Dear design office,

We supply water and soil laboratories, whose staff move a few millilitres at a time all day. We'd like our own hand-held, single-channel air-displacement pipette, adjustable from 1 to 10 ml. Test protocols are written in steps of 0.05 ml, so it must set and show those steps, readable in the hand. A knock or stray twist must not shift the volume by a step. Delivery has to meet ISO 8655-2 (60 µl systematic error at 10 ml).

It must take our existing 10 ml tips. They wedge on a cone 15.2 mm across at its end and 15.8 mm across 16 mm further up. Users press them on with up to 60 N, and want to shed them one-handed without touching them.

Thumbs tire first. Keep the whole plunger travel within 22 mm, and the force within 18 N for measuring and 35 N for blowing out the last drop. Some users will still lean on the plunger with 40 N, and on the ejector with 30 N. It should hang on the hand without a tight grip, weigh no more than 175 g without a tip, be no longer than 270 mm, and be no wider than 46 mm from side to side.

Tips get overfilled, so liquid must be kept from the works. The outer parts around the tip end must come off without tools and stand steam at 121 °C. Laboratories also need to trim delivery by 0.5 ml either way without dismantling the pipette.

We expect 20,000 a year, at a middle price. Our maker is a precision plastics moulder with a small turning shop. It has no moulds that unscrew threads, and it assembles by hand.

Regards,
Purchasing, laboratory products

---

**Ten millilitres within a thumb's travel**

The travel limit of 22 mm must hold both the measuring stroke and a blow-out, for which I allow 3 mm. A slender 20 mm bore has 314 mm² and needs a 32 mm stroke. That breaks the travel limit, and with 16 mm more at each end the pipette would pass 270 mm. At the other extreme, the walls, thread and ejector sleeve add 13 mm to the bore, so 46 mm allows at most 33 mm.

The setting screw decides between them. I want 0.5 ml a turn, so that ten clicks give 0.05 ml each. A 1 mm lead would need a 20 mm stroke, 23 mm with blow-out, which is too much. The 0.8 mm lead of an ordinary M5 thread gives a 28.4 mm bore and a 16 mm stroke: 633 mm² × 16 mm = 10.14 ml.

The extra 0.14 ml is deliberate. Water hanging in the tip stretches the air under the piston, so less liquid enters than the piston sweeps. With about 18 ml of air, I estimate 9.98 ml delivered at 10.00 once the pipette is trimmed at 1 ml.

**Changing the volume without moving the bottom stop**

Either end of the stroke could be adjustable. Raising the lower end for small volumes would leave 14.4 mm × 633 mm² = 9.1 ml of extra air under the piston at 1 ml, just where accuracy is hardest. So the lower end stays put and the upper end moves.

A stainless spindle turns in a hexagonal brass nut, which slides in the frame but cannot turn. The return spring holds the nut against the frame's upper stop. Turning the knob raises or lowers spindle and piston; pressing it carries nut, spindle and piston down together. A stop nut and the spindle's shoulder end the range half a turn beyond 10 and 1 ml.

**Two stops that the thumb can tell apart**

A clip on the spindle lands on a sleeve that a second spring holds up with 9 N. The return spring gives 0.197 N/mm × 60 mm = 11.8 N there, so with about 1 N of seal drag the first stop comes at 13 N. The force must then jump by 9 N before anything moves. Three millimetres on, the sleeve meets the guide's floor: 12.4 N + 15.1 N + drag, about 29 N.

The sleeve's upper seat is a calibration screw with 1 mm pitch. It moves the first stop 1 mm either way, or 0.63 ml, and leaves at least 2 mm of blow-out. A small screwdriver turns it by its sixteen flutes, through a port behind the display panel. A rubber plug in its thread brakes it.

**A counter round the screw**

A counter beside the screw would need a gear pair, with its backlash. I put the wheels round the spindle instead. The top wheel slides on the spindle's flat and turns with it, showing 0 and 5 in turn. Three digit wheels lie under it. Six-leaf pinions inside the rims carry from wheel to wheel, and their long leaves lock each wheel between carries. A sprung pin in ten dimples makes the clicks.

Wheels are PBT with 30% glass, for stable size; the pinions and click pin are acetal, which slides well on it.

**A lock that travels with the plunger**

A lock fixed to the handle would have to let the plunger slide through it. Mine sits in the plunger tube, which ribs in the guide keep from turning. Pushed down 2 mm, the slider's teeth enter a wheel keyed to the spindle. An acetal arm snaps past a ridge and holds either position.

**Air in, liquid out**

An O-ring squeezed enough to seal drags roughly 0.1 N per millimetre. Over the bore's 89 mm that is 9 N, as much as the return spring has at the top. A lip seal standing 0.3 mm into the bore should drag about 1 N, and suction presses it outward. I choose EPDM at 70 Shore A.

The cylinder carries the tip cone and the bore in one piece. In steel its roughly 10 cm³ would weigh 80 g, against 13 g in plastic, and break the mass limit. Unfilled PPSU stands steam and has no glass to wear the seal. A porous filter in the cone stops overfilled liquid; tweezers pull it out before steaming.

**Ejecting past a plunger on the axis**

The plunger takes the middle, so one 2.5 mm rod runs down a front corner of the handle. It pushes a cap and a sleeve round the cylinder by 7 mm. Over 104 mm between button and cap the rod buckles at about 340 N (π²EI/L²), far above 30 N. Its spring takes 3 N at rest and 7.5 N at full travel. The push is 13 mm off the axis, so the cap is guided on the carrier's neck.

The sleeve snaps on the cap and pulls off by hand; the cylinder then unscrews. A hook on the handle rests on the index finger.

**Moulds, and threads without unscrewing**

At 20,000 a year the plastics are injection moulded. The handle is one piece of glass-filled PP: its halves open sideways for hook and pads, a front slide forms the panel's seat, and a long core draws upward. Panel and button draw straight; the sleeve's 0.5 mm snap groove is stripped off its core.

The moulds cannot unscrew, so threads on frame, guide, carrier, cylinder and calibration screw are cut after moulding, and the shapes give the tools relief or run-out. The cylinder's bore is cut straight, because a drafted bore would change both volume and seal pressure. The spindle and ejector rod are turned, and the piston rod is cold headed from wire. Clips, stop nut, guide screw, filter and rubber plug are bought.

**Assembly by hand**

The spindle with its nuts goes up into the frame, and pinions and wheels are stacked round it. This unit drops into the handle, and the guide follows with its springs, sleeve and calibration screw. The click pin grips its spring and the spring grips its pocket, so neither falls out. Stop clip and ejector come next, then tube, lock and knob from above.

From below, the carrier brings the return spring and piston, and clamps the handle's floor against the frame. Cylinder, filter and sleeve follow. The pipette is calibrated before window and panel close the front.

**Check against the brief**

- Range and steps: met; 1 to 10 ml, 0.05 ml a click. Reading the figures in the hand is to be tested.
- Setting secure: met when locked; unlocked, only a 20 N mm click holds it. The locked knob has at worst about 25° of play against 36° a click, though that is still up to 0.035 ml.
- ISO 8655-2: to be tested. Backlash of 7 to 10 µl is part of the error.
- Tip fit: met at nominal size; the cone is 15.2 mm at its end and 15.8 mm at 16 mm. Its tolerance is still to be set.
- Shedding tips one-handed: thumb button provided, with 7 mm of travel. At a friction of 0.2, a tip pressed on with 60 N needs 60 × 0.182 / 0.218 = 50 N, beyond a 30 N push. The button needs a lever, to be tested with the tips.
- Plunger travel: met, 19 mm of 22 mm.
- Thumb force: 13 N and 29 N by calculation; seal drag is to be tested.
- Loads of 60, 40 and 30 N: to be tested. At 40 N, 28 N reaches the guide, which rests on a ledge only 0.3 mm wide; widen it, or work out its strength, before release.
- Mass: met by estimate, 155 g of 175 g; to be weighed.
- Length: met, 242 mm of 270 mm.
- Width: met, 41.4 mm of 46 mm, at the sleeve.
- Hanging on the hand: hook provided; comfort to be tested.
- Overfilling: filter provided; to be tested.
- Removal and steam: both parts come off by hand; repeated steaming is to be tested.
- Trim: 0.63 ml either way covers the 0.5 ml, but the panel must come off. If the buyer calls that dismantling, the panel needs a port.
- Price: not costed.

Some weak spots stay open. Going from 1 to 10 ml takes 18 turns. Play in the carry teeth can leave a figure up to 2 mm off the window's middle, so the 1.6 mm notches must fit the 1.2 mm leaves more closely. Carry torque and snap forces are calculated only, and must be measured.

design.py (build123d, millimetres) builds the pieces and their assembly, and ends with product, the parts list, where each made piece names the folder of its shop programs. Its other words: bodies: what moves as one, the first standing still; joins: how the copies of a body hold; joints: a tree, each at 0 in the pose drawn; stops: copies that meet at the end of a range; couples: gears, screws, belts and cables; followers: pushed along until they touch; springs: their two ends; order: each copy with the way it comes from, and how far; show: about six seconds of the product at work; stands: false if it is held, hung or bolted down; tube: a soft hose that may be pinched shut; pushed: stays until it is moved on; limbs: a latch, tab or flap that bends as part of its piece; yearly: how many are made in a year; spec: the ratings, loads, sizes and flows of such a product; tolerances: datums, sizes and fits that matter, by piece. Part 1 of 2:

FILE: design.py
"""Air-displacement pipette, 1 to 10 ml. It is drawn upright, set to 10 ml; the display faces -y, the finger hook +y."""
from math import cos, radians, sin, sqrt, tan

from build123d import *


DRAFT = 0.55
LEAN = tan(radians(DRAFT))

# Metering: a turn sweeps 0.507 ml and, as the air cushion stretches, draws 0.5 ml; the setting runs half a turn past 1 and 10 ml
BORE, LEAD, STROKE, BLOW_OUT, SET_TURNS, OVERRUN = 28.4, 0.8, 16, 3, 18.5, 0.5
EJECT, LOCK_TRAVEL, CLICKS, DETENT_BEND = 7, 2, 10, 4.9

# Heights of the pieces above the tip
SLEEVE_Z, SEAM_Z, HANDLE_Z, TUBE_Z, KNOB_Z = 16, 84, 93, 191.5, 233.6
PISTON_Z, CARRIER_Z, FRAME_Z, STOP_Z, WHEELS_Z, GUIDE_Z = 49.5, 79.5, 85.5, 128.5, 131, 151.5

# Handle, from its underside: a round back, two flank arcs, and a front that is crowned and bowed
BACK_R, FLANK_R, CROWN_R, FRONT = 14.4, 45, 28, 15.6
BOW_R, BOW_H, BOW_Y = 290, 52, 19.6
WALL, WALL_H, FLOOR, LEDGE, LEDGE_H = 1.2, 112, 2.5, 0.4, 70.5
RIM = [(-19, 97.8), (-16, 99.2), (-13.5, 100.4), (-11.8, 101.5), (-10.5, 103.3), (-9.3, 106.8), (-7.3, 110.8), (-3.5, 114.2), (2, 117.3), (9, 120.6), (17, 123), (23, 123.6), (29, 122.7), (35, 120), (43, 113.5)]
HOOK_UNDER = [(13.6, 104), (14.6, 112), (15.9, 116.3), (18.8, 119.5), (24, 121), (29, 120.2), (35, 117.4), (43, 110.5)]
HOOK_REACH, HOOK_END_R, HOOK_SPLAY = 41, 9.5, 9
PADS, PAD_PITCH, PAD_GAP, PAD_RISE, PAD_MID, PAD_FAN = 9, 8.8, 1.1, 0.4, 59.5, 150
PANEL_H, PANEL_HALF, PANEL_WAIST, PANEL_T, RECESS_Y = (17, 76), (10.5, 9.5), (52, 9), 1.5, 15
OPENING_H, OPENING, BEVEL, WINDOW = 44.2, (8, 22.5), (15, 30), (13, 28, 0.5)
LEG_W, LEG_T, LEG_RELIEF, BARB, SCREW_H, PORT, PRY_H = 5, 0.8, 0.5, 0.5, 62.5, (9, 3), 70

# Ejector
SLEEVE_R, SLEEVE_WALL, COLLAR_R, COLLAR_H, SHOULDER_H = 20.7, 1.2, 10.3, 4.5, 7.5
CAP_H, CAP_T, SPIGOT, BEAD_H, BEAD, BEAD_ARC = 8.45, 2.2, 5.5, 3.5, 0.6, 30
BUTTON_H, BUTTON_SLOPE, BUTTON_T, BUTTON_TOP, BUTTON_NOSE_R, SKIRT_H, TAIL_H = 117.3, 23, 2.8, 121, 9, 97, 88
ROD_AT, ROD_D, ROD_Z, ROD_L, ROD_GRIP = (-9, -9.5), 2.5, 88.5, 114.5, 6

# Plunger
TUBE_R, TUBE_L, TUBE_FLOOR, SLOT_H, SLOT_ANGLE = 8.4, 47.4, (29.5, 32), 33.7, 100
GROOVE_ANGLES, GROOVE_AT, GROOVE_R = (-64, 64, 116), 9.1, 1.4  # the last faces the first, so that torque cannot cam the tube out
KNOB_R, KNOB_H, KNOB_CEILING, FLUTES, FLUTE_DEPTH = 11.3, 8.4, 5.8, 12, 0.6
SLIDER_L, THUMB_R = 12, 9
SLIDER_R, SLIDER_PLAY, SLIDER_BORE, SLIDER_TEETH_H, LOCK_WHEEL_R, LOCK_WHEEL_L = 6.63, 0.13, 5.3, 3, 4.8, 6
ARM_L, ARM_ARC, ARM_SLOT, BUMP_H, BUMP_R, RIDGE_R, RIDGE_FLAT, RAMP, CHANNEL_ARC = 9, 36, 11, 1.3, 7.25, 6.5, 0.2, 32, 31  # the lock's detent
SPINDLE_D, THREAD_D, RELIEF, TIP_D, TIP_L, NUT_AF, NUT_L = 5.5, 5, 1.6, 4, 3.5, 9.525, 7  # the nut is 3/8 inch hexagon bar
FLAT, FLAT_Z, TOP_FLAT, TOP_FLAT_Z, KEY_PLAY = 1.9, 146.5, 1.5, 223, 0.05

# Counter: six-leaf pinions run in notches inside the wheels
WHEEL_R, WHEEL_PITCH, WHEEL_H, TOP_WHEEL_H, WEB_H = 11.5, 4.4, 4.3, 6.4, 3.4
WHEEL_BORE, NOTCH_R, NOTCH_W, NOTCH_LEAD, NOTCHES, TRACK = 9.4, 10.6, 1.6, 0.1, 20, 1.45
PINION_Y, LEAF_R, LEAF_W, PINION_DROP, AXLE_D, AXLE_L = 6.8, 3, 1.2, 1.2, 2, 20
CLICK_D, CLICK_L, CLICK_Y, DIMPLE, CLICK_POCKET = 2.5, 4.5, 9.8, 0.55, 11.5

# Frame, guide and lower unit
FRAME_THREAD, FRAME_THREAD_L, NECK_R, FOOT_R, FOOT_T, LUG_AT, VENT_Y = 16, 8, 10, 11.2, 2.5, (3.1, 10.4), 11.4
SHELF_HOLE, CORE_GAP = 6.5, 0.4  # the spindle's shoulder passes the shelf untouched, and the core ends short of the top wheel's web
CORE_SHIFT = 0.08  # the core stands forward, so that the wheels cannot back out of mesh
GUIDE_R, GUIDE_FLOOR, GUIDE_STEP, GUIDE_TOP, GUIDE_THREAD_L, FLANGE_T, GATE_FLAT, PILOT = 10.3, 2, 19.5, 48.3, 8, 2.5, 12, 1.7
TRIM_Z, TRIM_THREAD, TRIM_L, TRIM_NECK, TRIM_NECK_R, TRIM_COLLAR, TRIM_BORE, TRIM_FLUTES = 160, 15, 5.5, 5.5, 6.7, 4, 8.8, 16
PLUG_D, PLUG_L, PLUG_Y, PLUG_GRIP, PLUG_ROOM = 2, 1.5, 6.1, 0.5, 3.2
BLOW_SPRING_L, BLOW_FLANGE, BLOW_FLANGE_R, BLOW_GATE_FLAT, BLOW_WAIST = 10, 1.2, 5.1, 4.5, 30
CYLINDER_THREAD, CYLINDER_PITCH, CYLINDER_THREAD_L, CYLINDER_R, CARRIER_R, BORE_H, WELL_DEPTH, CARRIER_T = 32, 1.5, 10, 17.65, 17.2, 29.5, 14.5, 2
CROWN_T, PISTON_H, PISTON_HUB, SEAT_R, SEAT_W, SEAT_DEPTH = 2, 5.6, 12.5, 11.9, 2, 0.7
SEAL_H, SEAL_SQUEEZE, LIP_T, LIP_PRESS = 5, 0.2, 0.95, 0.3
PISTON_ROD_D, SHANK_D, SHANK_L, SHANK_CONE, HEAD_D, HEAD_T = 3.5, 5.5, 28.5, 2, 8.4, 2
CONE_R, MOUTH_R, FILTER_D, FILTER_L, FILTER_SEAT, FILTER_GRIP = (7.6, 8.05), 6.45, 11, 10, 10.5, 10.91

# E-clips DIN 6799: groove, outside, thickness; thin nut ISO 4035 M5: across flats, height
ROD_CLIP, STOP_CLIP, STOP_NUT = (1.9, 4.5, 0.5), (4, 9, 0.7), (8, 2.5)

NUT_Z = STOP_Z - NUT_L
SPINDLE_Z = NUT_Z - TIP_L
NECK_THREAD_L, CYLINDER_RELIEF, CYLINDER_MINOR = FRAME_THREAD_L + 0.5, 2 * CYLINDER_PITCH, CYLINDER_THREAD - 1.08 * CYLINDER_PITCH
SHOULDER_Z = STOP_Z + SET_TURNS * LEAD
TOP_WHEEL_Z = WHEELS_Z + 3 * WHEEL_PITCH
PINION_Z = WHEELS_Z + WHEEL_PITCH - PINION_DROP
AXLE_Z = PINION_Z + 3 * WHEEL_PITCH - AXLE_L
CLICK_Z = TOP_WHEEL_Z + TOP_WHEEL_H - DIMPLE + CLICK_D / 2 / sin(radians(60))
FLANGE_Z = HANDLE_Z + LEDGE_H
BLOW_Z = GUIDE_Z + GUIDE_FLOOR + BLOW_OUT
TRIM_SEAT = GUIDE_Z + GUIDE_FLOOR + BLOW_SPRING_L + BLOW_FLANGE - TRIM_Z
GUIDE_THREAD_TOP = FLANGE_Z + FLANGE_T - GUIDE_Z
STOP_CLIP_Z = TUBE_Z + TUBE_FLOOR[0] - STOP_CLIP[2]
LOCK_WHEEL_Z = TUBE_Z + TUBE_FLOOR[1] + 0.3
KNURL_Z = LOCK_WHEEL_Z + LOCK_WHEEL_L
SPINDLE_TOP = KNOB_Z + KNOB_CEILING
SLIDER_Z = TUBE_Z + SLOT_H + LOCK_TRAVEL
RIDGE_H = SLOT_H + LOCK_TRAVEL / 2 + BUMP_H
PISTON_ROD_Z = PISTON_Z + CROWN_T
ROD_CLIPS_Z = [SEAM_Z + CAP_H - CAP_T - 0.65, HANDLE_Z - ROD_CLIP[2]]

# Coil springs: wire, outside, active coils, free length, fitted length
RETURN_SPRING = (0.7, 7.6, 32, 95, SPINDLE_Z - HEAD_T - CARRIER_Z + WELL_DEPTH)
BLOW_SPRING = (0.9, 10.2, 3.5, 14.5, BLOW_SPRING_L)
EJECTOR_SPRING = (0.5, 4, 20, 29, SKIRT_H - LEDGE_H - FLANGE_T)
CLICK_SPRING = (0.3, 2.4, 10, 9.5, GUIDE_Z + CLICK_POCKET - CLICK_Z - CLICK_L)

UP = (Align.CENTER, Align.CENTER, Align.MIN)
CUT, KEEP = Mode.SUBTRACT, Mode.INTERSECT


def turned(*points, arc=360, about=0, blends=(), mode=Mode.ADD):
    """Revolves a profile of (r, z) points; blends are (index of a point, radius)."""
    with BuildSketch(mode=Mode.PRIVATE) as profile:
        Polygon(*points, align=None)
        for index, radius in blends:
            fillet(profile.vertices().sort_by_distance(points[index])[0], radius)
    return revolve(Plane.XZ.rotated((0, 0, about - arc / 2 if arc < 360 else 0)) * profile.face(), Axis.Z, arc, mode=mode)


def drawn(outline, start, end, taper=DRAFT, plane=Plane.XY, mode=Mode.ADD):
    """Extrudes an outline from one level to another; it narrows by the draft as it goes."""
    way, base = plane.z_dir * (1 if end > start else -1), plane.offset(start)
    solids = [Solid.extrude(face, way * abs(end - start)) for face in (base * outline).faces()]
    if taper:
        solids = [s.draft([f for f in s.faces() if abs(f.normal_at().dot(way)) < 0.01], Plane(base.origin, z_dir=way), taper) for s in solids]
    return add(solids, mode=mode)


def disc(radius, at=(0, 0)):
    with BuildSketch(mode=Mode.PRIVATE) as s, Locations(at):
        Circle(radius)
    return s.sketch


def slab(width, height, at=(0, 0), corner=0, turns=(0,)):
    """A rectangle, with copies turned about the origin."""
    with BuildSketch(mode=Mode.PRIVATE) as s, Locations([Rot(Z=a) * Pos(*at) for a in turns]):
        RectangleRounded(width, height, corner) if corner else Rectangle(width, height)
    return s.sketch


def around(count, start=0):
    return [start + 360 * k / count for k in range(count)]


def groove(clip, z):
    """The groove for a DIN 6799 clip."""
    turned((clip[0] / 2, z - 0.05), (5, z - 0.05), (5, z + clip[2]), (clip[0] / 2, z + clip[2]), mode=CUT)


def flanks(inset=0):
    """The handle's back and flanks, run on until they meet."""
    r, big = BACK_R - inset, FLANK_R - inset
    tip = (0, -sqrt(big**2 - (FLANK_R - BACK_R) ** 2))
    with BuildSketch(mode=Mode.PRIVATE) as s:
        with BuildLine():
            ThreePointArc((r, 0), (0, r), (-r, 0))
            RadiusArc((-r, 0), tip, -big)
            RadiusArc(tip, (r, 0), -big)
        make_face()
    return s.sketch


def section(inset):
    """The handle's inside, and what fits into it."""
    with BuildSketch(mode=Mode.PRIVATE) as s:
        add(flanks(inset))
        add(disc(CROWN_R - inset, (0, CROWN_R - FRONT)), mode=KEEP)
        fillet(s.vertices().group_by(Axis.Y)[0], 3.8 - inset)
    return s.sketch


def wall_at(h):
    return WALL + (WALL_H - h) * LEAN + (LEDGE if h < LEDGE_H else 0)


def bow(inset=0):
    """All that lies behind the handle's front face."""
    r, centre, axis = CROWN_R - inset, CROWN_R - BOW_Y, Axis((0, BOW_R - BOW_Y, BOW_H), (1, 0, 0))
    with BuildPart(mode=Mode.PRIVATE) as p:
        with BuildSketch(mode=Mode.PRIVATE) as crown:
            with BuildLine():
                arc = Spline(*[(r * sin(radians(a)), centre - r * cos(radians(a))) for a in range(-60, 61, 15)])
                Polyline(arc @ 1, (r, 30), (-r, 30), arc @ 0)
            make_face()
        revolve((Pos(Z=BOW_H) * crown.face()).rotate(axis, -18), axis, 36)
    return p.part


def panel_outline(inset=0):
    (low, high), (foot, head) = PANEL_H, PANEL_HALF
    with BuildSketch(mode=Mode.PRIVATE) as s:
        with BuildLine():
            for side in (1, -1):
                ThreePointArc((side * (foot - inset), low + inset), (side * (PANEL_WAIST[1] - inset), PANEL_WAIST[0]), (side * (head - inset), high - inset))
            Line((inset - foot, low + inset), (foot - inset, low + inset))
            Line((inset - head, high - inset), (head - inset, high - inset))
        make_face()
        fillet(s.vertices(), 1)
    return s.sketch


def grip_pads():
    """Side view of the pads; the gaps between them fan out toward the back."""
    def corner(k, gap, y):
        return y, PAD_MID + (k - PADS / 2) * PAD_PITCH * (1 + (y - 9) / PAD_FAN) + gap

    def edge(k):
        return -2.5 + (corner(k, 0, -2)[1] - 40) ** 2 / 880

    with BuildSketch(mode=Mode.PRIVATE) as s:
        for k in range(PADS):
            toe = corner(k, 4 if k == 0 else PAD_GAP / 2, edge(k))
            Polygon(toe, corner(k, PAD_GAP / 2 - 2.5 * (k == 0), 18), corner(k + 1, -PAD_GAP / 2, 18), corner(k + 1, -PAD_GAP / 2, edge(k + 1)), align=None)
        fillet(s.vertices().filter_by_position(Axis.X, -5, 5), 1.4)
    return s.sketch


def above_rim():
    with BuildPart(mode=Mode.PRIVATE) as p:
        with BuildSketch(Plane.YZ):
            with BuildLine():
                Spline(*RIM)
                Polyline(RIM[-1], (70, RIM[-1][1]), (70, 150), (-50, 150), (-50, RIM[0][1]), RIM[0])
            make_face()
        extrude(amount=50, both=True)
    return p.part


def handle_room():
    """The handle's inside, with the ledge for the guide"""
    with BuildPart(mode=Mode.PRIVATE) as p:
        drawn(section(wall_at(130)), 130, LEDGE_H)
        drawn(section(wall_at(LEDGE_H) + LEDGE), LEDGE_H, FLOOR)
    return p.part


def handle_recess():
    """The panel's seat, with the window's pocket, the hole for the screw and the slots for the legs. The upper slot is also the calibration port"""
    with BuildPart(mode=Mode.PRIVATE) as p:
        drawn(panel_outline(), 12.5, 40, 0, Plane.XZ)
        add(bow(PANEL_T), mode=CUT)
        drawn(panel_outline(0.3), 18.3, RECESS_Y, 15, Plane.XZ)
        drawn(slab(WINDOW[0] + 0.4, WINDOW[1] + 0.4, (0, OPENING_H), 2.2), RECESS_Y - WINDOW[2], 21, 0, Plane.XZ)
        drawn(slab(OPENING[0] + 2, OPENING[1] + 2, (0, OPENING_H), 2), 11.5, 21, 0, Plane.XZ)
        drawn(disc(1.2, (0, SCREW_H)), 11.5, 21, 0, Plane.XZ)
        for h, way, (width, height) in zip(PANEL_H, (1, -1), ((LEG_W + 0.8, 1.7), PORT)):
            drawn(slab(width, height, (0, h + way * height / 2)), 18.5, 12, 0, Plane.XZ)
        drawn(slab(2.4, 3, (PANEL_WAIST[1], PRY_H)), RECESS_Y + 0.2, 40, 0, Plane.XZ)  # a notch on the right, to pry the panel out
    return p.part


def under_hook(lift=0):
    """The room for the fingers: an arch, turned about the axis."""
    with BuildPart(mode=Mode.PRIVATE) as p:
        with BuildSketch(Plane.XZ.shift_origin((0, 0, lift))):
            with BuildLine():
                Spline(*HOOK_UNDER)
                Polyline(HOOK_UNDER[-1], (HOOK_UNDER[-1][0], -30), (HOOK_UNDER[0][0], -30), HOOK_UNDER[0])
            make_face()
        revolve(revolution_arc=180)
    return p.part


def finger_hook():
    splay, r = radians(HOOK_SPLAY), BACK_R - 0.1
    with BuildPart(mode=Mode.PRIVATE) as p:
        with BuildSketch(Plane.XY.offset(100)):
            with BuildLine():
                root = Vector(r * cos(splay), r * sin(splay))
                end = Vector(HOOK_END_R * cos(splay), HOOK_REACH - HOOK_END_R * (1 - sin(splay)))
                Polyline((-end.X, end.Y), (-root.X, root.Y), root, end)
                TangentArc(end, (-end.X, end.Y), tangent=end - root)
            make_face()
        extrude(amount=30)
        add(above_rim(), mode=CUT)
        add(under_hook(), mode=CUT)
        sides = [f for f in p.faces() if abs(f.normal_at().Z) < 1e-6 and f.center().Z > 110 and f.center().Y > 5]
        fillet([e for f in sides for e in f.edges() if e.geom_type != GeomType.LINE], 0.9)
    return p.part


def floor_holes():
    return disc(FRAME_THREAD / 2 + 0.15) + disc(ROD_D / 2 + 0.15, ROD_AT)


def make_handle():
    with BuildPart(mode=Mode.PRIVATE) as pads:
        drawn(grip_pads(), -20, 20, 0, Plane.YZ)
        drawn(flanks(-PAD_RISE), 0, 110, 0, mode=KEEP)
    with BuildPart() as p:
        drawn(flanks(), 0, 126, 0)
        add(bow(), mode=KEEP)
        fillet([e for e in p.edges() if e.length > 100 and e.center().Y < -5], 2)
        fillet(p.faces().sort_by(Axis.Z)[0].edges(), 1)
        add(above_rim(), mode=CUT)
        add(finger_hook())
        add(pads.part)
        add(handle_room(), mode=CUT)
        add(handle_recess(), mode=CUT)
        drawn(floor_holes(), 0, FLOOR, 0, mode=CUT)
        for x in (-LUG_AT[0], LUG_AT[0]):  # lugs that key the frame
            drawn(slab(3, 3.6, (x, LUG_AT[1])), FLOOR, FLOOR + 2.5, 0)
    return p.part


def funnel(grow, y):
    """A section of the sunk bevel round the opening, y in front of the axis."""
    f = (y - RECESS_Y - 0.5) / (BOW_Y - RECESS_Y - 1)
    width, height = (a + (b - a) * f + 2 * grow for a, b in zip(OPENING, BEVEL))
    return Plane.XZ.offset(y) * slab(width, height, (0, OPENING_H), 2 + 3 * f + grow)


def funnel_wall(grow):
    return loft([funnel(grow, RECESS_Y + 0.05), funnel(grow, BOW_Y + 0.5)], mode=Mode.PRIVATE)


def catch_y(h):
    """The inner edge of the handle's wall, where a leg's barb bears."""
    return FRONT - wall_at(h) - 0.1


def make_panel():
    with BuildPart(mode=Mode.PRIVATE) as behind:
        for h in PANEL_H:  # reliefs that lengthen the legs
            drawn(slab(LEG_W + 2, 4.2, (0, h)), 12, 21, 0, Plane.XZ)
        add(bow(PANEL_T - LEG_RELIEF), mode=KEEP)
        add(bow(PANEL_T))
        add(funnel_wall(1.6), mode=CUT)
    with BuildPart() as p:
        drawn(panel_outline(0.12), 12.5, 21, 0, Plane.XZ)
        add(behind.part, mode=CUT)
        for h, way in zip(PANEL_H, (1, -1)):  # snap legs, whose 45 degree ramps draw the panel home and let it be pried out
            y, out = catch_y(h) + 0.12, h + way * 0.12
            with BuildSketch(Plane.YZ):
                Polygon((-21, out), (-y, out), (BARB - y, out - way * BARB), (BARB + 0.2 - y, out - way * BARB), (1.7 - y, out + way * 0.1), (1.7 - y, out + way * (LEG_T - 0.1)), (-21, out + way * LEG_T), align=None)
            extrude(amount=LEG_W / 2, both=True)
        add(bow(), mode=KEEP)
        add(funnel_wall(0), mode=CUT)
        extrude(funnel(0, RECESS_Y + 0.5), 1, (0, 1, 0), mode=CUT)
    return p.part


def make_window():
    """It lies trapped between the panel and its pocket in the handle"""
    with BuildPart() as p:
        drawn(slab(*WINDOW[:2], corner=2), 0, WINDOW[2], 0)
    return p.part


def under_slope(height, mode):
    """All that lies under the ejector pad's slope, which passes the axis at this height."""
    return drawn(slab(120, 120), 0, -80, 0, Plane.XY.offset(height).rotated((BUTTON_SLOPE, 0, 0)), mode)


def make_button():
    """A sloping thumb pad on a skirt. A tail at the back keeps it from tilting, and a boss takes rod and spring"""
    seat = ROD_Z + ROD_L - ROD_GRIP - HANDLE_Z
    with BuildPart(mode=Mode.PRIVATE) as skirt:
        outside = drawn(section(WALL + 0.27), BUTTON_TOP, TAIL_H, 0.65)
        drawn(section(WALL + 1.8), TAIL_H, BUTTON_TOP, 0.7, mode=CUT)
        drawn(slab(40, 20, (0, -15)), TAIL_H, SKIRT_H, 3, mode=CUT)
        drawn(disc(2.5, ROD_AT), SKIRT_H, BUTTON_TOP, -0.8)
        add(outside, mode=KEEP)
        under_slope(BUTTON_H - BUTTON_T, KEEP)
        drawn(disc(ROD_D / 2 - 0.03, ROD_AT), seat, seat + ROD_GRIP, 0, mode=CUT)
        drawn(disc(ROD_D / 2 + 0.03, ROD_AT), seat, SKIRT_H, -1.5, mode=CUT)
    with BuildPart() as p:
        with BuildSketch(Plane.XY.offset(100)) as plan:
            add(flanks(WALL + 0.25))
            fillet(plan.vertices().sort_by(Axis.Y)[0], BUTTON_NOSE_R)
        extrude(amount=BUTTON_TOP - 100)
        under_slope(BUTTON_H, KEEP)
        fillet(p.faces().sort_by(Axis.Z)[-1].edges().filter_by(GeomType.LINE), 12)
        fillet([e for e in p.edges() if e.center().Z > 101 and e.geom_type != GeomType.LINE], 0.7)
        under_slope(BUTTON_H - BUTTON_T, CUT)
        add(skirt.part)
        drawn(disc(TUBE_R + 0.2), 110, 125, -0.7, mode=CUT)
    return p.part


def make_cap():
    """Two beads on its spigot snap into the sleeve, which pulls off over their 30 degree ramps at about 50 N"""
    inner, spigot = SLEEVE_R - 2.5, SLEEVE_R - SLEEVE_WALL - 0.15
    with BuildPart() as p:
        turned((NECK_R + 0.35, CAP_H), (BACK_R + 2, CAP_H), (SLEEVE_R - 0.3, CAP_H - 0.5), (SLEEVE_R, 0.8), (SLEEVE_R - 0.05, 0), (spigot, 0),
               (spigot - 0.06, -SPIGOT), (inner + 0.1, -SPIGOT), (inner - 0.1, CAP_H - CAP_T), (NECK_R + 0.35, CAP_H - CAP_T), blends=[(2, 1.5), (8, 0.8)])
        for side in (0, 180):
            turned((spigot - 0.2, 1.4 - BEAD_H), (spigot + BEAD, -BEAD_H), (spigot - 0.2, -SPIGOT), arc=BEAD_ARC, about=side)
        drawn(disc(ROD_D / 2 + 0.08, ROD_AT), 0, CAP_H, 0, mode=CUT)
    return p.part


def make_sleeve():
    """Its collar pushes the tip off. The long wall has draft"""
    top = SEAM_Z - SLEEVE_Z
    inner, foot = SLEEVE_R - SLEEVE_WALL, SLEEVE_R - (top - SHOULDER_H) * LEAN
    with BuildPart() as p:
        turned((CONE_R[1] + 0.2, 0), (COLLAR_R - 0.05, 0), (COLLAR_R + 0.05, COLLAR_H), (foot, SHOULDER_H), (SLEEVE_R, top - 0.2), (SLEEVE_R - 0.2, top), (inner + 0.2, top),
               (inner, top - 0.6), (inner, top - BEAD_H + 0.8), (inner + BEAD - 0.1, top - BEAD_H - 0.07), (inner - 0.06, top - SPIGOT - 0.3),
               (foot - SLEEVE_WALL - 0.02, SHOULDER_H + 1.3), (CONE_R[1] + 0.3, COLLAR_H + 1.2), blends=[(1, 0.5), (3, 2.5), (11, 1)])
    return p.part

def make_ejector_rod():
    """Two clips carry the cap; the upper one also stops the return"""
    with BuildPart() as p:
        Cylinder(ROD_D / 2, ROD_L, align=UP)
        chamfer(p.edges().filter_by(GeomType.CIRCLE), 0.3)
        for z in ROD_CLIPS_Z:
            groove(ROD_CLIP, z - ROD_Z)
    return p.part


def make_cylinder():
    """The tip cone. Its wide mouth lets tweezers grip the filter; above the filter's seat are the metering bore and the thread"""
    r, thread, minor, top, tapped = BORE / 2, CYLINDER_THREAD / 2, CYLINDER_MINOR / 2, CARRIER_Z, CARRIER_Z - CYLINDER_THREAD_L
    with BuildPart() as p:
        turned((MOUTH_R, 0), (CONE_R[0], 0), (CONE_R[1], 25), (r + 1.2, 27.5), (r + 1.55, tapped - 7), (CYLINDER_R - 0.15, tapped - 1), (CYLINDER_R, top), (thread, top),
               (thread, tapped), (minor, tapped), (minor, tapped - 2.5), (r, tapped - 5.5), (r, BORE_H), (r - 0.8, BORE_H), (r - 0.9, BORE_H - 0.6), (6.4, 26.8),
               (6.2, FILTER_SEAT + 1.5), (4.85, FILTER_SEAT + 1.5), (4.8, FILTER_SEAT), (FILTER_GRIP / 2, FILTER_SEAT), (FILTER_GRIP / 2, FILTER_SEAT - 3), (MOUTH_R - 0.06, FILTER_SEAT - 5),
               blends=[(1, 0.7), (2, 1), (3, 1.5)])
    return p.part


def spanner_notches():
    with BuildPart(mode=Mode.PRIVATE) as p:
        drawn(slab(3, 6, (0, CYLINDER_THREAD / 2 - 1), turns=around(2)), -CYLINDER_THREAD_L, 2.5 - CYLINDER_THREAD_L, 2)
    return p.part


def make_carrier():
    """It joins cylinder and frame, seats the return spring in its well and vents the room above the piston.
    A hook spanner in the skirt's notches tightens it on thread lock for plastics, so that it stays when the cylinder is unscrewed"""
    thread, root, neck, top = CYLINDER_THREAD / 2, CYLINDER_THREAD / 2 - 1, FRAME_THREAD / 2, HANDLE_Z - CARRIER_Z
    skirt, tapped = 0.5 - CYLINDER_THREAD_L, top - NECK_THREAD_L
    with BuildPart() as p:
        turned((neck, top), (NECK_R, top), (NECK_R + 0.12, CARRIER_T), (CARRIER_R - 0.03, CARRIER_T), (CARRIER_R, CARRIER_T / 2), (CARRIER_R - 0.03, 0), (root, 0), (root, -CYLINDER_RELIEF), (thread, -CYLINDER_RELIEF),
               (thread, skirt + 1), (root, skirt), (root - 1.2, skirt), (root - 1.37, 0), (5.8, 0), (5.6, -WELL_DEPTH - 2), (PISTON_ROD_D / 2 + 0.15, -WELL_DEPTH - 2),
               (PISTON_ROD_D / 2 + 0.15, -WELL_DEPTH), (4.2, -WELL_DEPTH), (4.4, tapped - 3.85), (neck - 0.5, tapped - 2), (neck - 0.5, tapped), (neck, tapped))
        for y in (-VENT_Y, VENT_Y):
            drawn(disc(1, (0, y)), 0, CARRIER_T, 0, mode=CUT)
        add(spanner_notches(), mode=CUT)
    return p.part


def make_piston():
    """Its groove pinches the seal's heel, so that it cannot float; the soft hub flows into the rod's diamond knurl"""
    rim, hole, skirt, flank = BORE / 2 - 0.15, PISTON_ROD_D / 2 - 0.03, SEAT_R + SEAT_DEPTH, CROWN_T + SEAT_W
    with BuildPart() as p:
        turned((0, 0), (rim - 0.4, 0), (rim, 0.4), (rim, CROWN_T), (SEAT_R, CROWN_T), (SEAT_R, flank), (skirt, flank), (skirt, flank + 0.6), (SEAT_R, PISTON_H),
               (SEAT_R - 1.4, PISTON_H), (SEAT_R - 1.5, CROWN_T), (3.7, CROWN_T), (3.58, PISTON_HUB), (hole + 0.3, PISTON_HUB), (hole, PISTON_HUB - 2), (hole, CROWN_T), (0, CROWN_T), blends=[(10, 0.8), (11, 0.8)])
    return p.part


def make_seal():
    """A greased lip seal of 70 Shore A, drawn as moulded. Its heel is stretched on the piston; suction tightens its lip, which drags about 1 N"""
    bore, root, edge, heel = SEAT_R - SEAL_SQUEEZE, BORE / 2 - 0.55, BORE / 2 + LIP_PRESS, SEAT_W + SEAL_SQUEEZE
    with BuildPart() as p:
        turned((bore, 0), (root - 0.1, 0), (root, heel - 0.1), (edge, SEAL_H - 0.3), (edge - 0.25, SEAL_H), (edge - LIP_T + 0.1, SEAL_H), (root - LIP_T, heel), (bore, heel))
    return p.part


def make_piston_rod():
    """The return spring holds its head against the spindle's tip, and is guided by the thick shank down to the carrier's well"""
    top, r, shank = SPINDLE_Z - PISTON_ROD_Z, PISTON_ROD_D / 2, SHANK_D / 2
    neck = top - HEAD_T
    with BuildPart() as p:
        turned((0, 0), (r - 0.3, 0), (r, 0.5), (r, neck - SHANK_L - SHANK_CONE), (shank, neck - SHANK_L), (shank, neck), (HEAD_D / 2, neck), (HEAD_D / 2, top), (0, top), blends=[(5, 0.3), (6, 0.3), (7, 0.4)])
    return p.part


def make_spindle():
    """The metering screw. Its long flat slides through the top wheel; the deep one keys knob and lock wheel"""
    r, thread, tip = SPINDLE_D / 2, THREAD_D / 2, TIP_D / 2
    shoulder, knurl, top = (z - SPINDLE_Z for z in (SHOULDER_Z, KNURL_Z, SPINDLE_TOP))
    with BuildPart() as p:
        turned((0, 0), (thread - 0.6, 0), (thread, 0.6), (thread, shoulder - RELIEF), (tip, shoulder - RELIEF), (tip, shoulder), (r, shoulder),
               (r, knurl - 0.4), (r - 0.4, knurl), (tip, knurl), (tip, top - 0.4), (tip - 0.4, top), (0, top))
        groove(STOP_CLIP, STOP_CLIP_Z - SPINDLE_Z)
        for flat, z in ((FLAT, FLAT_Z), (TOP_FLAT, TOP_FLAT_Z)):
            drawn(slab(2, 6, (flat + 1, 0)), z - SPINDLE_Z, top, 0, mode=CUT)
    return p.part


def make_nut(across=NUT_AF, height=NUT_L):
    """The adjustment nut, which slides in the frame up to the plunger's upper stop, or the thin stop nut under it"""
    with BuildPart() as p:
        with BuildSketch():
            RegularPolygon(across / 2, 6, major_radius=False)
            Circle(THREAD_D / 2, mode=CUT)
        extrude(amount=height)
    return p.part


def make_frame():
    """The nut's guide, with a broad foot on the handle's floor, and a shelf and a core on which the wheels turn"""
    seat, stop, shelf = (z - FRAME_Z for z in (HANDLE_Z + FLOOR, STOP_Z, WHEELS_Z))
    r, core_top = FRAME_THREAD / 2, TOP_WHEEL_Z + WEB_H - CORE_GAP - FRAME_Z
    with BuildSketch() as core:
        add(disc(WHEEL_BORE - 0.1, (0, -CORE_SHIFT)))
        Circle(WHEEL_BORE - 2, mode=CUT)
        add(slab(8.4, 12, (0, 6)), mode=CUT)
        fillet(core.vertices(), 0.4)
    with BuildSketch() as nut_way:
        RegularPolygon(NUT_AF / 2 + KEY_PLAY + stop * LEAN, 6, major_radius=False)
    with BuildSketch() as lug_room:
        Polygon((-12, r), (0, r + 0.4), (12, r), (12, 13), (-12, 13), align=None)
    with BuildSketch() as front:
        Polygon((-5.4, -9.35), (0, -9.2), (5.4, -9.35), (5.4, -13), (-5.4, -13), align=None)
    with BuildPart(mode=Mode.PRIVATE) as apron:  # the blank end of the display
        turned((9, shelf - 7.3), (WHEEL_R - 0.1, shelf - 7), (WHEEL_R - 0.05, stop + 1), (9, stop + 1))
        drawn(front.sketch, seat, shelf, 0, mode=KEEP)
    with BuildPart() as p:
        turned((0, 0), (r - 0.7, 0), (r, 0.7), (r, seat), (FOOT_R, seat), (FOOT_R, seat + FOOT_T - 0.3), (r, seat + FOOT_T), (r, stop), (WHEEL_R, stop + 0.3),
               (WHEEL_R, shelf - 1.2), (WHEEL_R - 0.05, shelf), (0, shelf), blends=[(6, 0.3), (7, 0.3)])
        drawn(lug_room.sketch, seat, seat + 2 * FOOT_T, 0, mode=CUT)
        drawn(slab(2.9, 4, (0, r + 1)), seat, stop + 1, 0)  # the rib that the handle's lugs hold
        add(apron.part)
        drawn(core.sketch, shelf, core_top)
        drawn(disc(2, (0, PINION_Y)), shelf, PINION_Z - FRAME_Z)
        drawn(nut_way.sketch, 0, stop, mode=CUT)
        drawn(disc(SHELF_HOLE / 2), stop, shelf, 0, mode=CUT)
        drawn(disc(AXLE_D / 2 - 0.01, (0, PINION_Y)), AXLE_Z - FRAME_Z, core_top, 0, mode=CUT)
    return p.part


def carry_notches(angles):
    return slab(NOTCH_W, 3, (0, NOTCH_R - 1.5), turns=angles)


def driven_notches():
    """Their chamfered mouths lead the pinion's leaves in."""
    half, mouth = NOTCH_W / 2, WHEEL_BORE + NOTCH_LEAD - 0.05
    side = [(half, NOTCH_R), (half, mouth), (half + 2 * NOTCH_LEAD, mouth - 2 * NOTCH_LEAD)]
    with BuildSketch(mode=Mode.PRIVATE) as s, Locations([Rot(Z=a) for a in around(NOTCHES)]):
        Polygon(*[(-x, y) for x, y in side], *reversed(side), align=None)
    return s.sketch


def ring(height, carries):
    """A wheel's smooth rim, on which the figures are printed. Inside, a pair of teeth stands beside each carry notch"""
    turned((WHEEL_BORE, 0), (WHEEL_R - 0.2, 0), (WHEEL_R, 0.2), (WHEEL_R - 0.06, height - 0.2), (WHEEL_R - 0.25, height), (WHEEL_BORE, height))
    with BuildSketch(mode=Mode.PRIVATE) as relief:
        Circle(NOTCH_R)
        add(slab(2.8 * NOTCH_W, 4, (0, NOTCH_R - 0.5), turns=carries), mode=CUT)
    drawn(relief.sketch, 0, TRACK, 0, mode=CUT)


def make_digit_wheel():
    """Its rim stands proud of the teeth and carries the wheel above"""
    carry = [360 / NOTCHES]
    with BuildPart() as p:
        ring(WHEEL_PITCH, carry)
        drawn(disc(NOTCH_R + 0.1), WHEEL_H, WHEEL_PITCH, 0, mode=CUT)
        drawn(carry_notches(carry), 0, WHEEL_H, 0, mode=CUT)
        drawn(driven_notches(), WHEEL_H - TRACK, WHEEL_H, 0, mode=CUT)
    return p.part


def flat_bore(flat, play):
    with BuildSketch(mode=Mode.PRIVATE) as s:
        Circle(SPINDLE_D / 2 + play)
        add(slab(2, 6, (flat + play + 1, 0)), mode=CUT)
    return s.sketch


def make_top_wheel():
    """It shows 0 and 5 in turn, so it carries five times a turn. Its rim, outside the click pin, rests on the wheels; its web keeps the pinions down"""
    carries = around(CLICKS // 2, 360 / NOTCHES)
    with BuildPart() as p:
        ring(TOP_WHEEL_H, carries)
        drawn(carry_notches(carries), 0, 2 * TRACK, 0, mode=CUT)
        drawn(disc(WHEEL_BORE), WEB_H, TOP_WHEEL_H, 0)
        drawn(flat_bore(FLAT, KEY_PLAY), WEB_H, TOP_WHEEL_H, 0, mode=CUT)
        with BuildSketch(mode=Mode.PRIVATE) as vee:
            Polygon((0, TOP_WHEEL_H - DIMPLE), (DIMPLE * sqrt(3), TOP_WHEEL_H), (-DIMPLE * sqrt(3), TOP_WHEEL_H), align=None)
        for angle in around(CLICKS):
            drawn(vee.sketch, CLICK_Y - 1, CLICK_Y + 1, 0, Plane.XZ.rotated((0, 0, angle)), CUT)
    return p.part


def make_pinion():
    """Three short leaves are driven; three long ones also lock against the bore of the wheel above"""
    with BuildPart() as p:
        Cylinder(1.95, WHEEL_PITCH, align=UP)
        for start, height in ((90, PINION_DROP + 1), (30, PINION_DROP + 2.4)):
            with BuildSketch(), PolarLocations(LEAF_R / 2, 3, start):
                SlotCenterToCenter(LEAF_R, LEAF_W)
            extrude(amount=height)
        drawn(disc(AXLE_D / 2 + 0.09), 0, WHEEL_PITCH, 0, mode=CUT)
    return p.part


def keyways(radius):
    with BuildSketch(mode=Mode.PRIVATE) as s, Locations([Rot(Z=a) * Pos(0, -GROOVE_AT) for a in GROOVE_ANGLES]):
        Circle(radius)
    return s.sketch


def guide_ports():
    """The window through which the calibration screw is turned, in line with the handle's port, and the pilot hole of the guide's screw."""
    with BuildPart(mode=Mode.PRIVATE) as p:
        drawn(slab(PORT[0] - 1, PORT[1], (0, GUIDE_THREAD_TOP + 0.2 + PORT[1] / 2), 0.5), 30, 6, plane=Plane.XZ)
        drawn(disc(PILOT / 2, (0, HANDLE_Z + SCREW_H - GUIDE_Z)), 30, 7.9, 0, Plane.XZ)
    return p.part


def make_guide():
    """It keys the plunger tube, and houses the blow-out spring, the calibration screw and the click pin"""
    flange, top, thread = FLANGE_Z - GUIDE_Z, GUIDE_TOP + 6, TRIM_THREAD / 2
    tapped = GUIDE_THREAD_TOP - GUIDE_THREAD_L
    with BuildPart() as p:
        turned((SPINDLE_D / 2 + 0.12, 0), (thread + 1.5, 0), (thread + 1.7, flange), (GUIDE_R + 0.1, flange), (GUIDE_R - 0.32, top), (TUBE_R + 0.46, top), (TUBE_R + 0.12, GUIDE_STEP),
               (thread + 0.25, GUIDE_STEP), (thread + 0.2, GUIDE_THREAD_TOP), (thread, GUIDE_THREAD_TOP), (thread, tapped), (thread - 0.5, tapped), (thread - 0.5, tapped - 1.7),
               (thread - 0.8, tapped - 1.9), (thread - 0.85, GUIDE_FLOOR), (SPINDLE_D / 2 + 0.12, GUIDE_FLOOR))
        drawn(keyways(GROOVE_R - 0.11) & disc(GUIDE_R - 0.6), GUIDE_STEP, top)
        under_slope(GUIDE_TOP, KEEP)
        with BuildSketch(mode=Mode.PRIVATE) as plate:
            add(section(wall_at(LEDGE_H) + 0.1))
            Circle(GUIDE_R - 1, mode=CUT)
            add(disc(ROD_D / 2 + 0.15, ROD_AT), mode=CUT)
            add(slab(4, 20, (GATE_FLAT + 2, 0)), mode=CUT)
        drawn(plate.sketch, flange, flange + FLANGE_T, 0)
        drawn(slab(4.8, 8, (0, -12.3)) & section(wall_at(LEDGE_H) + LEDGE + 0.04), flange, 0)  # boss for the screw
        drawn(disc(2.25, (0, CLICK_Y)), flange, 0)
        drawn(disc(CLICK_D / 2 + 0.12, (0, CLICK_Y)), 0, CLICK_POCKET, 0.95, mode=CUT)  # its narrow end grips the spring's last coil
        add(guide_ports(), mode=CUT)
    return p.part


def make_click_pin():
    """Its stem is tight in the spring's end coil, so that both hang in the guide until it is fitted"""
    r, stem = CLICK_D / 2, CLICK_SPRING[1] / 2 - CLICK_SPRING[0] + 0.02
    with BuildPart() as p:
        Sphere(r, arc_size2=0, align=None)
        turned((0, 0), (r, 0), (r - 0.05, CLICK_L), (stem, CLICK_L), (stem, CLICK_L + 0.7), (stem - 0.25, CLICK_L + 1.3), (0, CLICK_L + 1.3))
    return p.part


def plug_hole():
    """Its floor end grips the plug; its wider mouth takes the rubber that the guide's thread presses aside"""
    with BuildPart(mode=Mode.PRIVATE) as p:
        drawn(disc(PLUG_D / 2 - 0.1, (0, TRIM_L / 2)), -PLUG_Y, -30, 0, Plane.XZ)
        drawn(disc(PLUG_ROOM / 2, (0, TRIM_L / 2)), -PLUG_Y - PLUG_GRIP, -30, 0, Plane.XZ)
    return p.part


def make_trim_screw():
    """It sets the height of the first stop, 1 mm either way. With the panel off, a small screwdriver pushes its flutes round, 0.04 ml each.
    A rubber plug in its thread keeps it from wandering"""
    r, top, pocket = TRIM_THREAD / 2, TRIM_L + TRIM_NECK, BLOW_FLANGE_R + 0.2
    with BuildPart() as p:
        turned((pocket + 0.05, 0), (r - 0.6, 0), (r, 0.6), (r, TRIM_L), (TRIM_NECK_R, TRIM_L), (TRIM_NECK_R - 0.06, top), (5.6, top), (5.57, top + TRIM_COLLAR),
               (TRIM_BORE / 2 + 0.1, top + TRIM_COLLAR), (TRIM_BORE / 2, TRIM_SEAT), (pocket, TRIM_SEAT))
        add(plug_hole(), mode=CUT)
        drawn(slab(1.3, 2, (0, TRIM_NECK_R + 0.05), turns=around(TRIM_FLUTES)), top, TRIM_L, mode=CUT)
    return p.part


def make_blow_sleeve():
    """Its top is the first stop; its foot makes the second on the guide's floor. It is glass-filled, so that warmth and steam leave the stroke alone"""
    flange, top = BLOW_SPRING_L - BLOW_OUT, STOP_CLIP_Z - STROKE - BLOW_Z
    r, foot, bore = TRIM_BORE / 2 - 0.1, BLOW_SPRING[1] / 2 - BLOW_SPRING[0] - 0.1, SPINDLE_D / 2 + 0.1
    with BuildPart() as p:
        turned((bore + 0.3, 0), (foot - 0.07, 0), (foot, flange), (BLOW_FLANGE_R, flange), (BLOW_FLANGE_R, flange + BLOW_FLANGE), (r, flange + BLOW_FLANGE), (r - 0.37, top), (bore + 0.18, top), (bore, BLOW_WAIST))
        drawn(slab(2, 8, (BLOW_GATE_FLAT + 1, 0)), flange, flange + BLOW_FLANGE, 0, mode=CUT)  # it keeps the gate clear of the calibration screw
    return p.part


def lower_channel(grow=0):
    """It runs through the tube's floor, up to the detent's ridge."""
    with BuildPart(mode=Mode.PRIVATE) as p:
        drawn(sector(5, BUMP_R + 0.4 + grow, CHANNEL_ARC + 5, 90), 0, RIDGE_H)
    return p.part


def tube_room():
    """The two bores of the plunger tube, the slider's slot, and the channel in which the detent's bump runs"""
    with BuildPart(mode=Mode.PRIVATE) as p:
        turned((0, 0), (6.9, 0), (6.6, TUBE_FLOOR[0]), (SPINDLE_D / 2 + 0.12, TUBE_FLOOR[0]), (SPINDLE_D / 2 + 0.12, TUBE_FLOOR[1]), (6.68, TUBE_FLOOR[1]), (6.84, TUBE_L), (0, TUBE_L))
        turned((5, SLOT_H), (11, SLOT_H), (11, TUBE_L), (5, TUBE_L), arc=SLOT_ANGLE, about=-90)
        drawn(sector(5, BUMP_R + 0.16, CHANNEL_ARC + 1, 90), TUBE_L, RIDGE_H)
        add(lower_channel())
    return p.part


def make_tube():
    bead, flat, run = KNOB_Z - TUBE_Z - 0.3, RIDGE_FLAT / 2, RIDGE_FLAT / 2 + 1 / tan(radians(RAMP))
    with BuildPart() as p:
        turned((0, 0), (TUBE_R - 0.3, 0), (TUBE_R, 0.5), (TUBE_R, bead), (TUBE_R + 0.9, bead), (TUBE_R + 0.9, bead + 2), (TUBE_R, bead + 2), (TUBE_R, TUBE_L), (0, TUBE_L), blends=[(4, 0.7), (5, 0.7)])
        drawn(keyways(GROOVE_R), 0, bead, 0, mode=CUT)
        add(tube_room(), mode=CUT)
        turned((RIDGE_R, RIDGE_H + flat), (RIDGE_R, RIDGE_H - flat), (RIDGE_R + 1, RIDGE_H - run), (RIDGE_R + 1, RIDGE_H + run), arc=CHANNEL_ARC, about=90)  # detent ridge
    return p.part


def sector(inner, outer, angle, about):
    with BuildSketch(mode=Mode.PRIVATE) as s:
        Circle(outer)
        Circle(inner, mode=CUT)
        Polygon((0, 0), *[(30 * cos(radians(about + a)), 30 * sin(radians(about + a))) for a in (-angle / 2, 0, angle / 2)], align=None, mode=KEEP)
    return s.sketch


def arm_slots():
    return sector(4.9, 8, ARM_SLOT, 90 - (ARM_ARC + ARM_SLOT) / 2) + sector(4.9, 8, ARM_SLOT, 90 + (ARM_ARC + ARM_SLOT) / 2)


def make_slider():
    """Its tapered detent arm bears on the tube's ridge at both ends of the travel, takes up the play, and passes the ridge at about 5 N"""
    arm = RIDGE_R - 0.05
    run = (BUMP_R - arm) / tan(radians(RAMP))
    with BuildPart() as p:
        turned((SLIDER_BORE + 0.25, 0), (SLIDER_R, 0), (SLIDER_R, BUMP_H), (SLIDER_R - 0.11, SLIDER_L), (SLIDER_BORE + 0.1, SLIDER_L), (SLIDER_BORE, SLIDER_TEETH_H))
        pad = sector(6, TUBE_R - SLIDER_PLAY, SLOT_ANGLE - 3, -90)
        drawn(pad, 0, BUMP_H, 0)
        drawn(pad, BUMP_H, SLIDER_L)
        turned((8, BUMP_H), (THUMB_R, BUMP_H), (THUMB_R - 0.05, BUMP_H + 4.5), (8, BUMP_H + 5.5), arc=64, about=-90, blends=[(2, 1)])  # thumb rib
        drawn(slab(1.2, 1.9, (0, -4.95), turns=around(CLICKS // 2)), SLIDER_TEETH_H, SLIDER_TEETH_H + 3, 0)  # teeth
        drawn(sector(5, 8, ARM_ARC + ARM_SLOT, 90), 0, SLIDER_L, 0, mode=CUT)
        turned((arm - 0.7, 0), (arm, 0), (arm, BUMP_H), (arm - 0.1, SLIDER_L), (arm - 1.35, SLIDER_L), (arm - 1.4, ARM_L), arc=ARM_ARC + ARM_SLOT, about=90)
        drawn(arm_slots(), 0, ARM_L, 0.7, mode=CUT)
        turned((arm - 0.3, BUMP_H), (arm, BUMP_H - run), (BUMP_R, BUMP_H), (arm - 0.05, BUMP_H + run + 0.08), arc=CHANNEL_ARC - 5, about=90)
    return p.part

def make_lock_wheel():
    """A gap for each click takes the slider's teeth"""
    with BuildPart() as p:
        drawn(disc(LOCK_WHEEL_R), 0, LOCK_WHEEL_L)
        drawn(slab(1.6, 2, (0, -4.85), turns=around(CLICKS)), LOCK_WHEEL_L, 0, mode=CUT)
        drawn(slab(2.2, 2, (0, -4.9), turns=around(CLICKS)), LOCK_WHEEL_L, LOCK_WHEEL_L - 0.4, 40, mode=CUT)  # lead-in
        drawn(flat_bore(TOP_FLAT, 0.13), LOCK_WHEEL_L, 0, mode=CUT)
    return p.part


def make_knob():
    hub, hole, edge = KNURL_Z - KNOB_Z, TIP_D / 2 - 0.03, KNOB_H - 0.6
    with BuildPart(mode=Mode.PRIVATE) as flutes:
        with BuildSketch(mode=Mode.PRIVATE) as flute:
            Polygon((-1.8, 2), (1.8, 2), (2.1, 10), (-2.1, 10), align=None)
            fillet(flute.vertices().group_by(Axis.Y)[0], 0.8)
        for angle in around(FLUTES, 5):
            drawn(flute.sketch, 9, 13, 0, Plane.XZ.rotated((0, 0, angle)))
        turned((0, 0), (KNOB_R - FLUTE_DEPTH, 0), (KNOB_R - FLUTE_DEPTH - 0.6, 10), (0, 10), mode=CUT)
    with BuildPart() as p:
        turned((0, KNOB_CEILING), (hole, KNOB_CEILING), (hole, hub + 3), (hole + 0.3, hub), (3.6, hub), (3.7, KNOB_CEILING), (9.4, KNOB_CEILING), (9.7, 0), (KNOB_R, 0),
               (KNOB_R - 0.45, edge), (5, KNOB_H), (0, KNOB_H), blends=[(8, 0.4), (9, 1), (10, 40)])
        add(flutes.part, mode=CUT)
        drawn(slab(1, 3, (TOP_FLAT + 0.5, 0)), hub + 3, KNOB_CEILING, 0)  # drive flat
    return p.part


def make_spring(wire, outer, coils, free, fitted):
    with BuildPart() as p:
        Cylinder(outer / 2, fitted, align=UP)
        Cylinder(outer / 2 - wire, fitted, align=UP, mode=CUT)
    return p.part


def make_clip(bore, outer, thickness):
    with BuildPart() as p:
        with BuildSketch():
            Circle(outer / 2)
            Circle(bore / 2, mode=CUT)
            add(slab(outer, 0.8 * bore, (outer / 2, 0)), mode=CUT)
        extrude(amount=thickness)
    return p.part


def make_pin(diameter, length):
    with BuildPart() as p:
        Cylinder(diameter / 2, length, align=UP)
        chamfer(p.edges().filter_by(GeomType.CIRCLE), 0.2)
    return p.part


def make_screw():
    with BuildPart() as p:
        turned((0, -6.5), (0.2, -6.5), (1.1, -4.75), (1.1, 0), (2.1, 0), (2.1, 1.1), (1.4, 1.8), (0, 1.8))
        drawn(slab(2, 0.5, turns=(0, 90)), 0.8, 1.8, 0, mode=CUT)
    return p.part


if __name__ == "__main__":
    digit_wheel, pinion, rod_clip = make_digit_wheel(), make_pinion(), make_clip(*ROD_CLIP)
    assembly = Compound(children=[
        Pos(Z=HANDLE_Z) * make_handle(),  # Handle-1
        Pos(Z=HANDLE_Z) * make_panel(),  # Display panel-1
        Pos(0, WINDOW[2] - RECESS_Y, HANDLE_Z + OPENING_H) * Rot(X=90) * make_window(),  # Window-1
        Pos(Z=FRAME_Z) * make_frame(),  # Frame-1
        Pos(0, PINION_Y, AXLE_Z) * make_pin(AXLE_D, AXLE_L),  # Pinion axle-1
        *[Pos(Z=WHEELS_Z + k * WHEEL_PITCH) * digit_wheel for k in range(3)],  # Digit wheel
        *[Pos(0, PINION_Y, PINION_Z + k * WHEEL_PITCH) * pinion for k in range(3)],  # Carry pinion
        Pos(Z=TOP_WHEEL_Z) * make_top_wheel(),  # Top wheel-1
        Pos(0, CLICK_Y, CLICK_Z) * make_click_pin(),  # Click pin-1
        Pos(0, CLICK_Y, CLICK_Z + CLICK_L) * make_spring(*CLICK_SPRING),  # Click spring-1
        Pos(Z=GUIDE_Z) * make_guide(),  # Plunger guide-1
        Pos(0, -RECESS_Y, HANDLE_Z + SCREW_H) * Rot(X=90) * make_screw(),  # Guide screw-1
        Pos(Z=GUIDE_Z + GUIDE_FLOOR) * make_spring(*BLOW_SPRING),  # Blow-out spring-1
        Pos(Z=BLOW_Z) * make_blow_sleeve(),  # Blow-out sleeve-1
        Pos(Z=TRIM_Z) * make_trim_screw(),  # Calibration screw-1
        Pos(0, PLUG_Y, TRIM_Z + TRIM_L / 2) * Rot(X=-90) * make_pin(PLUG_D, PLUG_L),  # Friction plug-1
        Pos(Z=SPINDLE_Z) * make_spindle(),  # Spindle-1
        Pos(Z=NUT_Z) * make_nut(),  # Adjustment nut-1
        Pos(Z=NUT_Z - OVERRUN * LEAD - STOP_NUT[1]) * make_nut(*STOP_NUT),  # Stop nut-1
        Pos(Z=STOP_CLIP_Z) * make_clip(*STOP_CLIP),  # Stop clip-1
        Pos(Z=TUBE_Z) * make_tube(),  # Plunger tube-1
        Pos(Z=LOCK_WHEEL_Z) * make_lock_wheel(),  # Lock wheel-1
        Pos(0, -SLIDER_PLAY, SLIDER_Z) * make_slider(),  # Lock slider-1
        Pos(Z=KNOB_Z) * make_knob(),  # Knob-1
        Pos(Z=HANDLE_Z) * make_button(),  # Ejector button-1
        Pos(*ROD_AT, ROD_Z) * make_ejector_rod(),  # Ejector rod-1
        Pos(*ROD_AT, FLANGE_Z + FLANGE_T) * make_spring(*EJECTOR_SPRING),  # Ejector spring-1
        *[Pos(*ROD_AT, z) * Rot(Z=135) * rod_clip for z in ROD_CLIPS_Z],  # Rod clip
        Pos(Z=SEAM_Z) * make_cap(),  # Ejector cap-1
        Pos(Z=SLEEVE_Z) * make_sleeve(),  # Ejector sleeve-1
        Pos(Z=CARRIER_Z) * make_carrier(),  # Carrier-1
        Pos(Z=CARRIER_Z - WELL_DEPTH) * make_spring(*RETURN_SPRING),  # Return spring-1
        Pos(Z=PISTON_ROD_Z) * make_piston_rod(),  # Piston rod-1
        Pos(Z=PISTON_Z) * make_piston(),  # Piston-1
        Pos(Z=PISTON_Z + CROWN_T) * make_seal(),  # Piston seal-1
        Location() * make_cylinder(),  # Cylinder-1
        Pos(Z=FILTER_SEAT - FILTER_L) * make_pin(FILTER_D, FILTER_L),  # Cone filter-1
    ])

WHITE, GREEN, GREY, BLACK, STEEL = "white plastic", "#14482f plastic", "#a8a9ab plastic", "black plastic", "stainless steel"
ACETAL, PBT, PPS, SPRING_WIRE = "acetal (POM)", "PBT-GF30", "PPS-GF40", "stainless steel 304"
MADE = {
    "Handle": ("PP-GF30", WHITE), "Display panel": ("PP", GREEN), "Window": ("PC", "clear"), "Knob": ("PP", GREEN),
    "Plunger tube": (PBT, WHITE), "Lock slider": (ACETAL, BLACK), "Lock wheel": (PPS, BLACK),
    "Frame": (PBT, WHITE), "Digit wheel": (PBT, WHITE), "Top wheel": (PBT, WHITE), "Carry pinion": (ACETAL, BLACK),
    "Plunger guide": (PBT, WHITE), "Click pin": (ACETAL, BLACK), "Blow-out sleeve": (PBT, BLACK), "Calibration screw": (PPS, GREY),
    "Spindle": ("stainless steel 303", STEEL), "Adjustment nut": ("brass C360", "brass"), "Pinion axle": ("stainless steel 303", STEEL),
    "Ejector button": ("PP", WHITE), "Ejector rod": ("stainless steel 303", STEEL), "Ejector cap": ("PP-GF30", WHITE), "Ejector sleeve": ("PP", WHITE),
    "Carrier": (PBT, BLACK), "Piston rod": ("stainless steel 304", STEEL), "Piston": ("PP", WHITE), "Piston seal": ("rubber EPDM", "black rubber"),
    "Cylinder": ("PPSU", GREY),  # unfilled, so that the seal runs on no glass
    **{f"{name} spring": (SPRING_WIRE, STEEL) for name in ("Return", "Blow-out", "Ejector", "Click")},
}
PIECES = {name: {"folder": name.lower().replace(" ", "_").replace("-", "_"), "material": material, "finish": finish} for name, (material, finish) in MADE.items()}
for name, male, d, pitch, start, end in [
    ("Spindle", True, THREAD_D, LEAD, 0, SHOULDER_Z - SPINDLE_Z - RELIEF), ("Adjustment nut", False, THREAD_D, LEAD, 0, NUT_L),
    ("Calibration screw", True, TRIM_THREAD, 1, 0, TRIM_L), ("Plunger guide", False, TRIM_THREAD, 1, GUIDE_THREAD_TOP - GUIDE_THREAD_L, GUIDE_THREAD_TOP),
    ("Frame", True, FRAME_THREAD, 1, 0, FRAME_THREAD_L), ("Carrier", False, FRAME_THREAD, 1, HANDLE_Z - CARRIER_Z - NECK_THREAD_L, HANDLE_Z - CARRIER_Z),
    ("Carrier", True, CYLINDER_THREAD, CYLINDER_PITCH, 0.5 - CYLINDER_THREAD_L, -CYLINDER_RELIEF), ("Cylinder", False, CYLINDER_THREAD, CYLINDER_PITCH, CARRIER_Z - CYLINDER_THREAD_L, CARRIER_Z),
]:
    PIECES[name].setdefault("threads", []).append({"male": male, "d": d, "pitch": pitch, "from": [0, 0, start], "to": [0, 0, end]})
ABOVE, BELOW, LEFT, AHEAD, BEHIND, CORNER = [0, 0, 1], [0, 0, -1], [-1, 0, 0], [0, -1, 0], [0, 1, 0], [1, -1, 0]


def joint(name, kind, on, moves, z, y=0, **more):
    return {"name": name, "type": kind, "on": on, "moves": moves, "at": [0, y, z], "axis": [0, 0, 1], **more}


def spring(name, below, above, x, y, z, sizes):
    return {"copy": f"{name} spring-1", "from": [below, [x, y, z]], "to": [above, [x, y, z + sizes[4]]]}


def put(copy, way=None, travel=0):
    return {"put": [copy], "from": way, "travel": travel} if way else {"put": [copy]}


product = {
    "name": "Adjustable laboratory pipette, 1 to 10 ml",
    "yearly": 20000,
    "stands": False,
    "pieces": {
        **PIECES,
        "Stop nut": {"bought": "ISO4035 M5", "material": "stainless steel 304"},  # set half a turn past 10 ml, and fixed with thread lock
        "Guide screw": {"bought": "TAPPING 2.2x6.5", "material": "stainless steel 304"},
        **{name: {"bought": f"DIN6799 {clip[0]}", "material": "stainless spring steel 301"} for name, clip in (("Stop clip", STOP_CLIP), ("Rod clip", ROD_CLIP))},
        "Friction plug": {"bought": f"round rubber cord {PLUG_D} x {PLUG_L}", "material": "rubber EPDM"},
        "Cone filter": {"bought": f"porous sintered PE filter {FILTER_D} x {FILTER_L}", "material": "HDPE", "finish": WHITE, "grams": 0.5},
    },
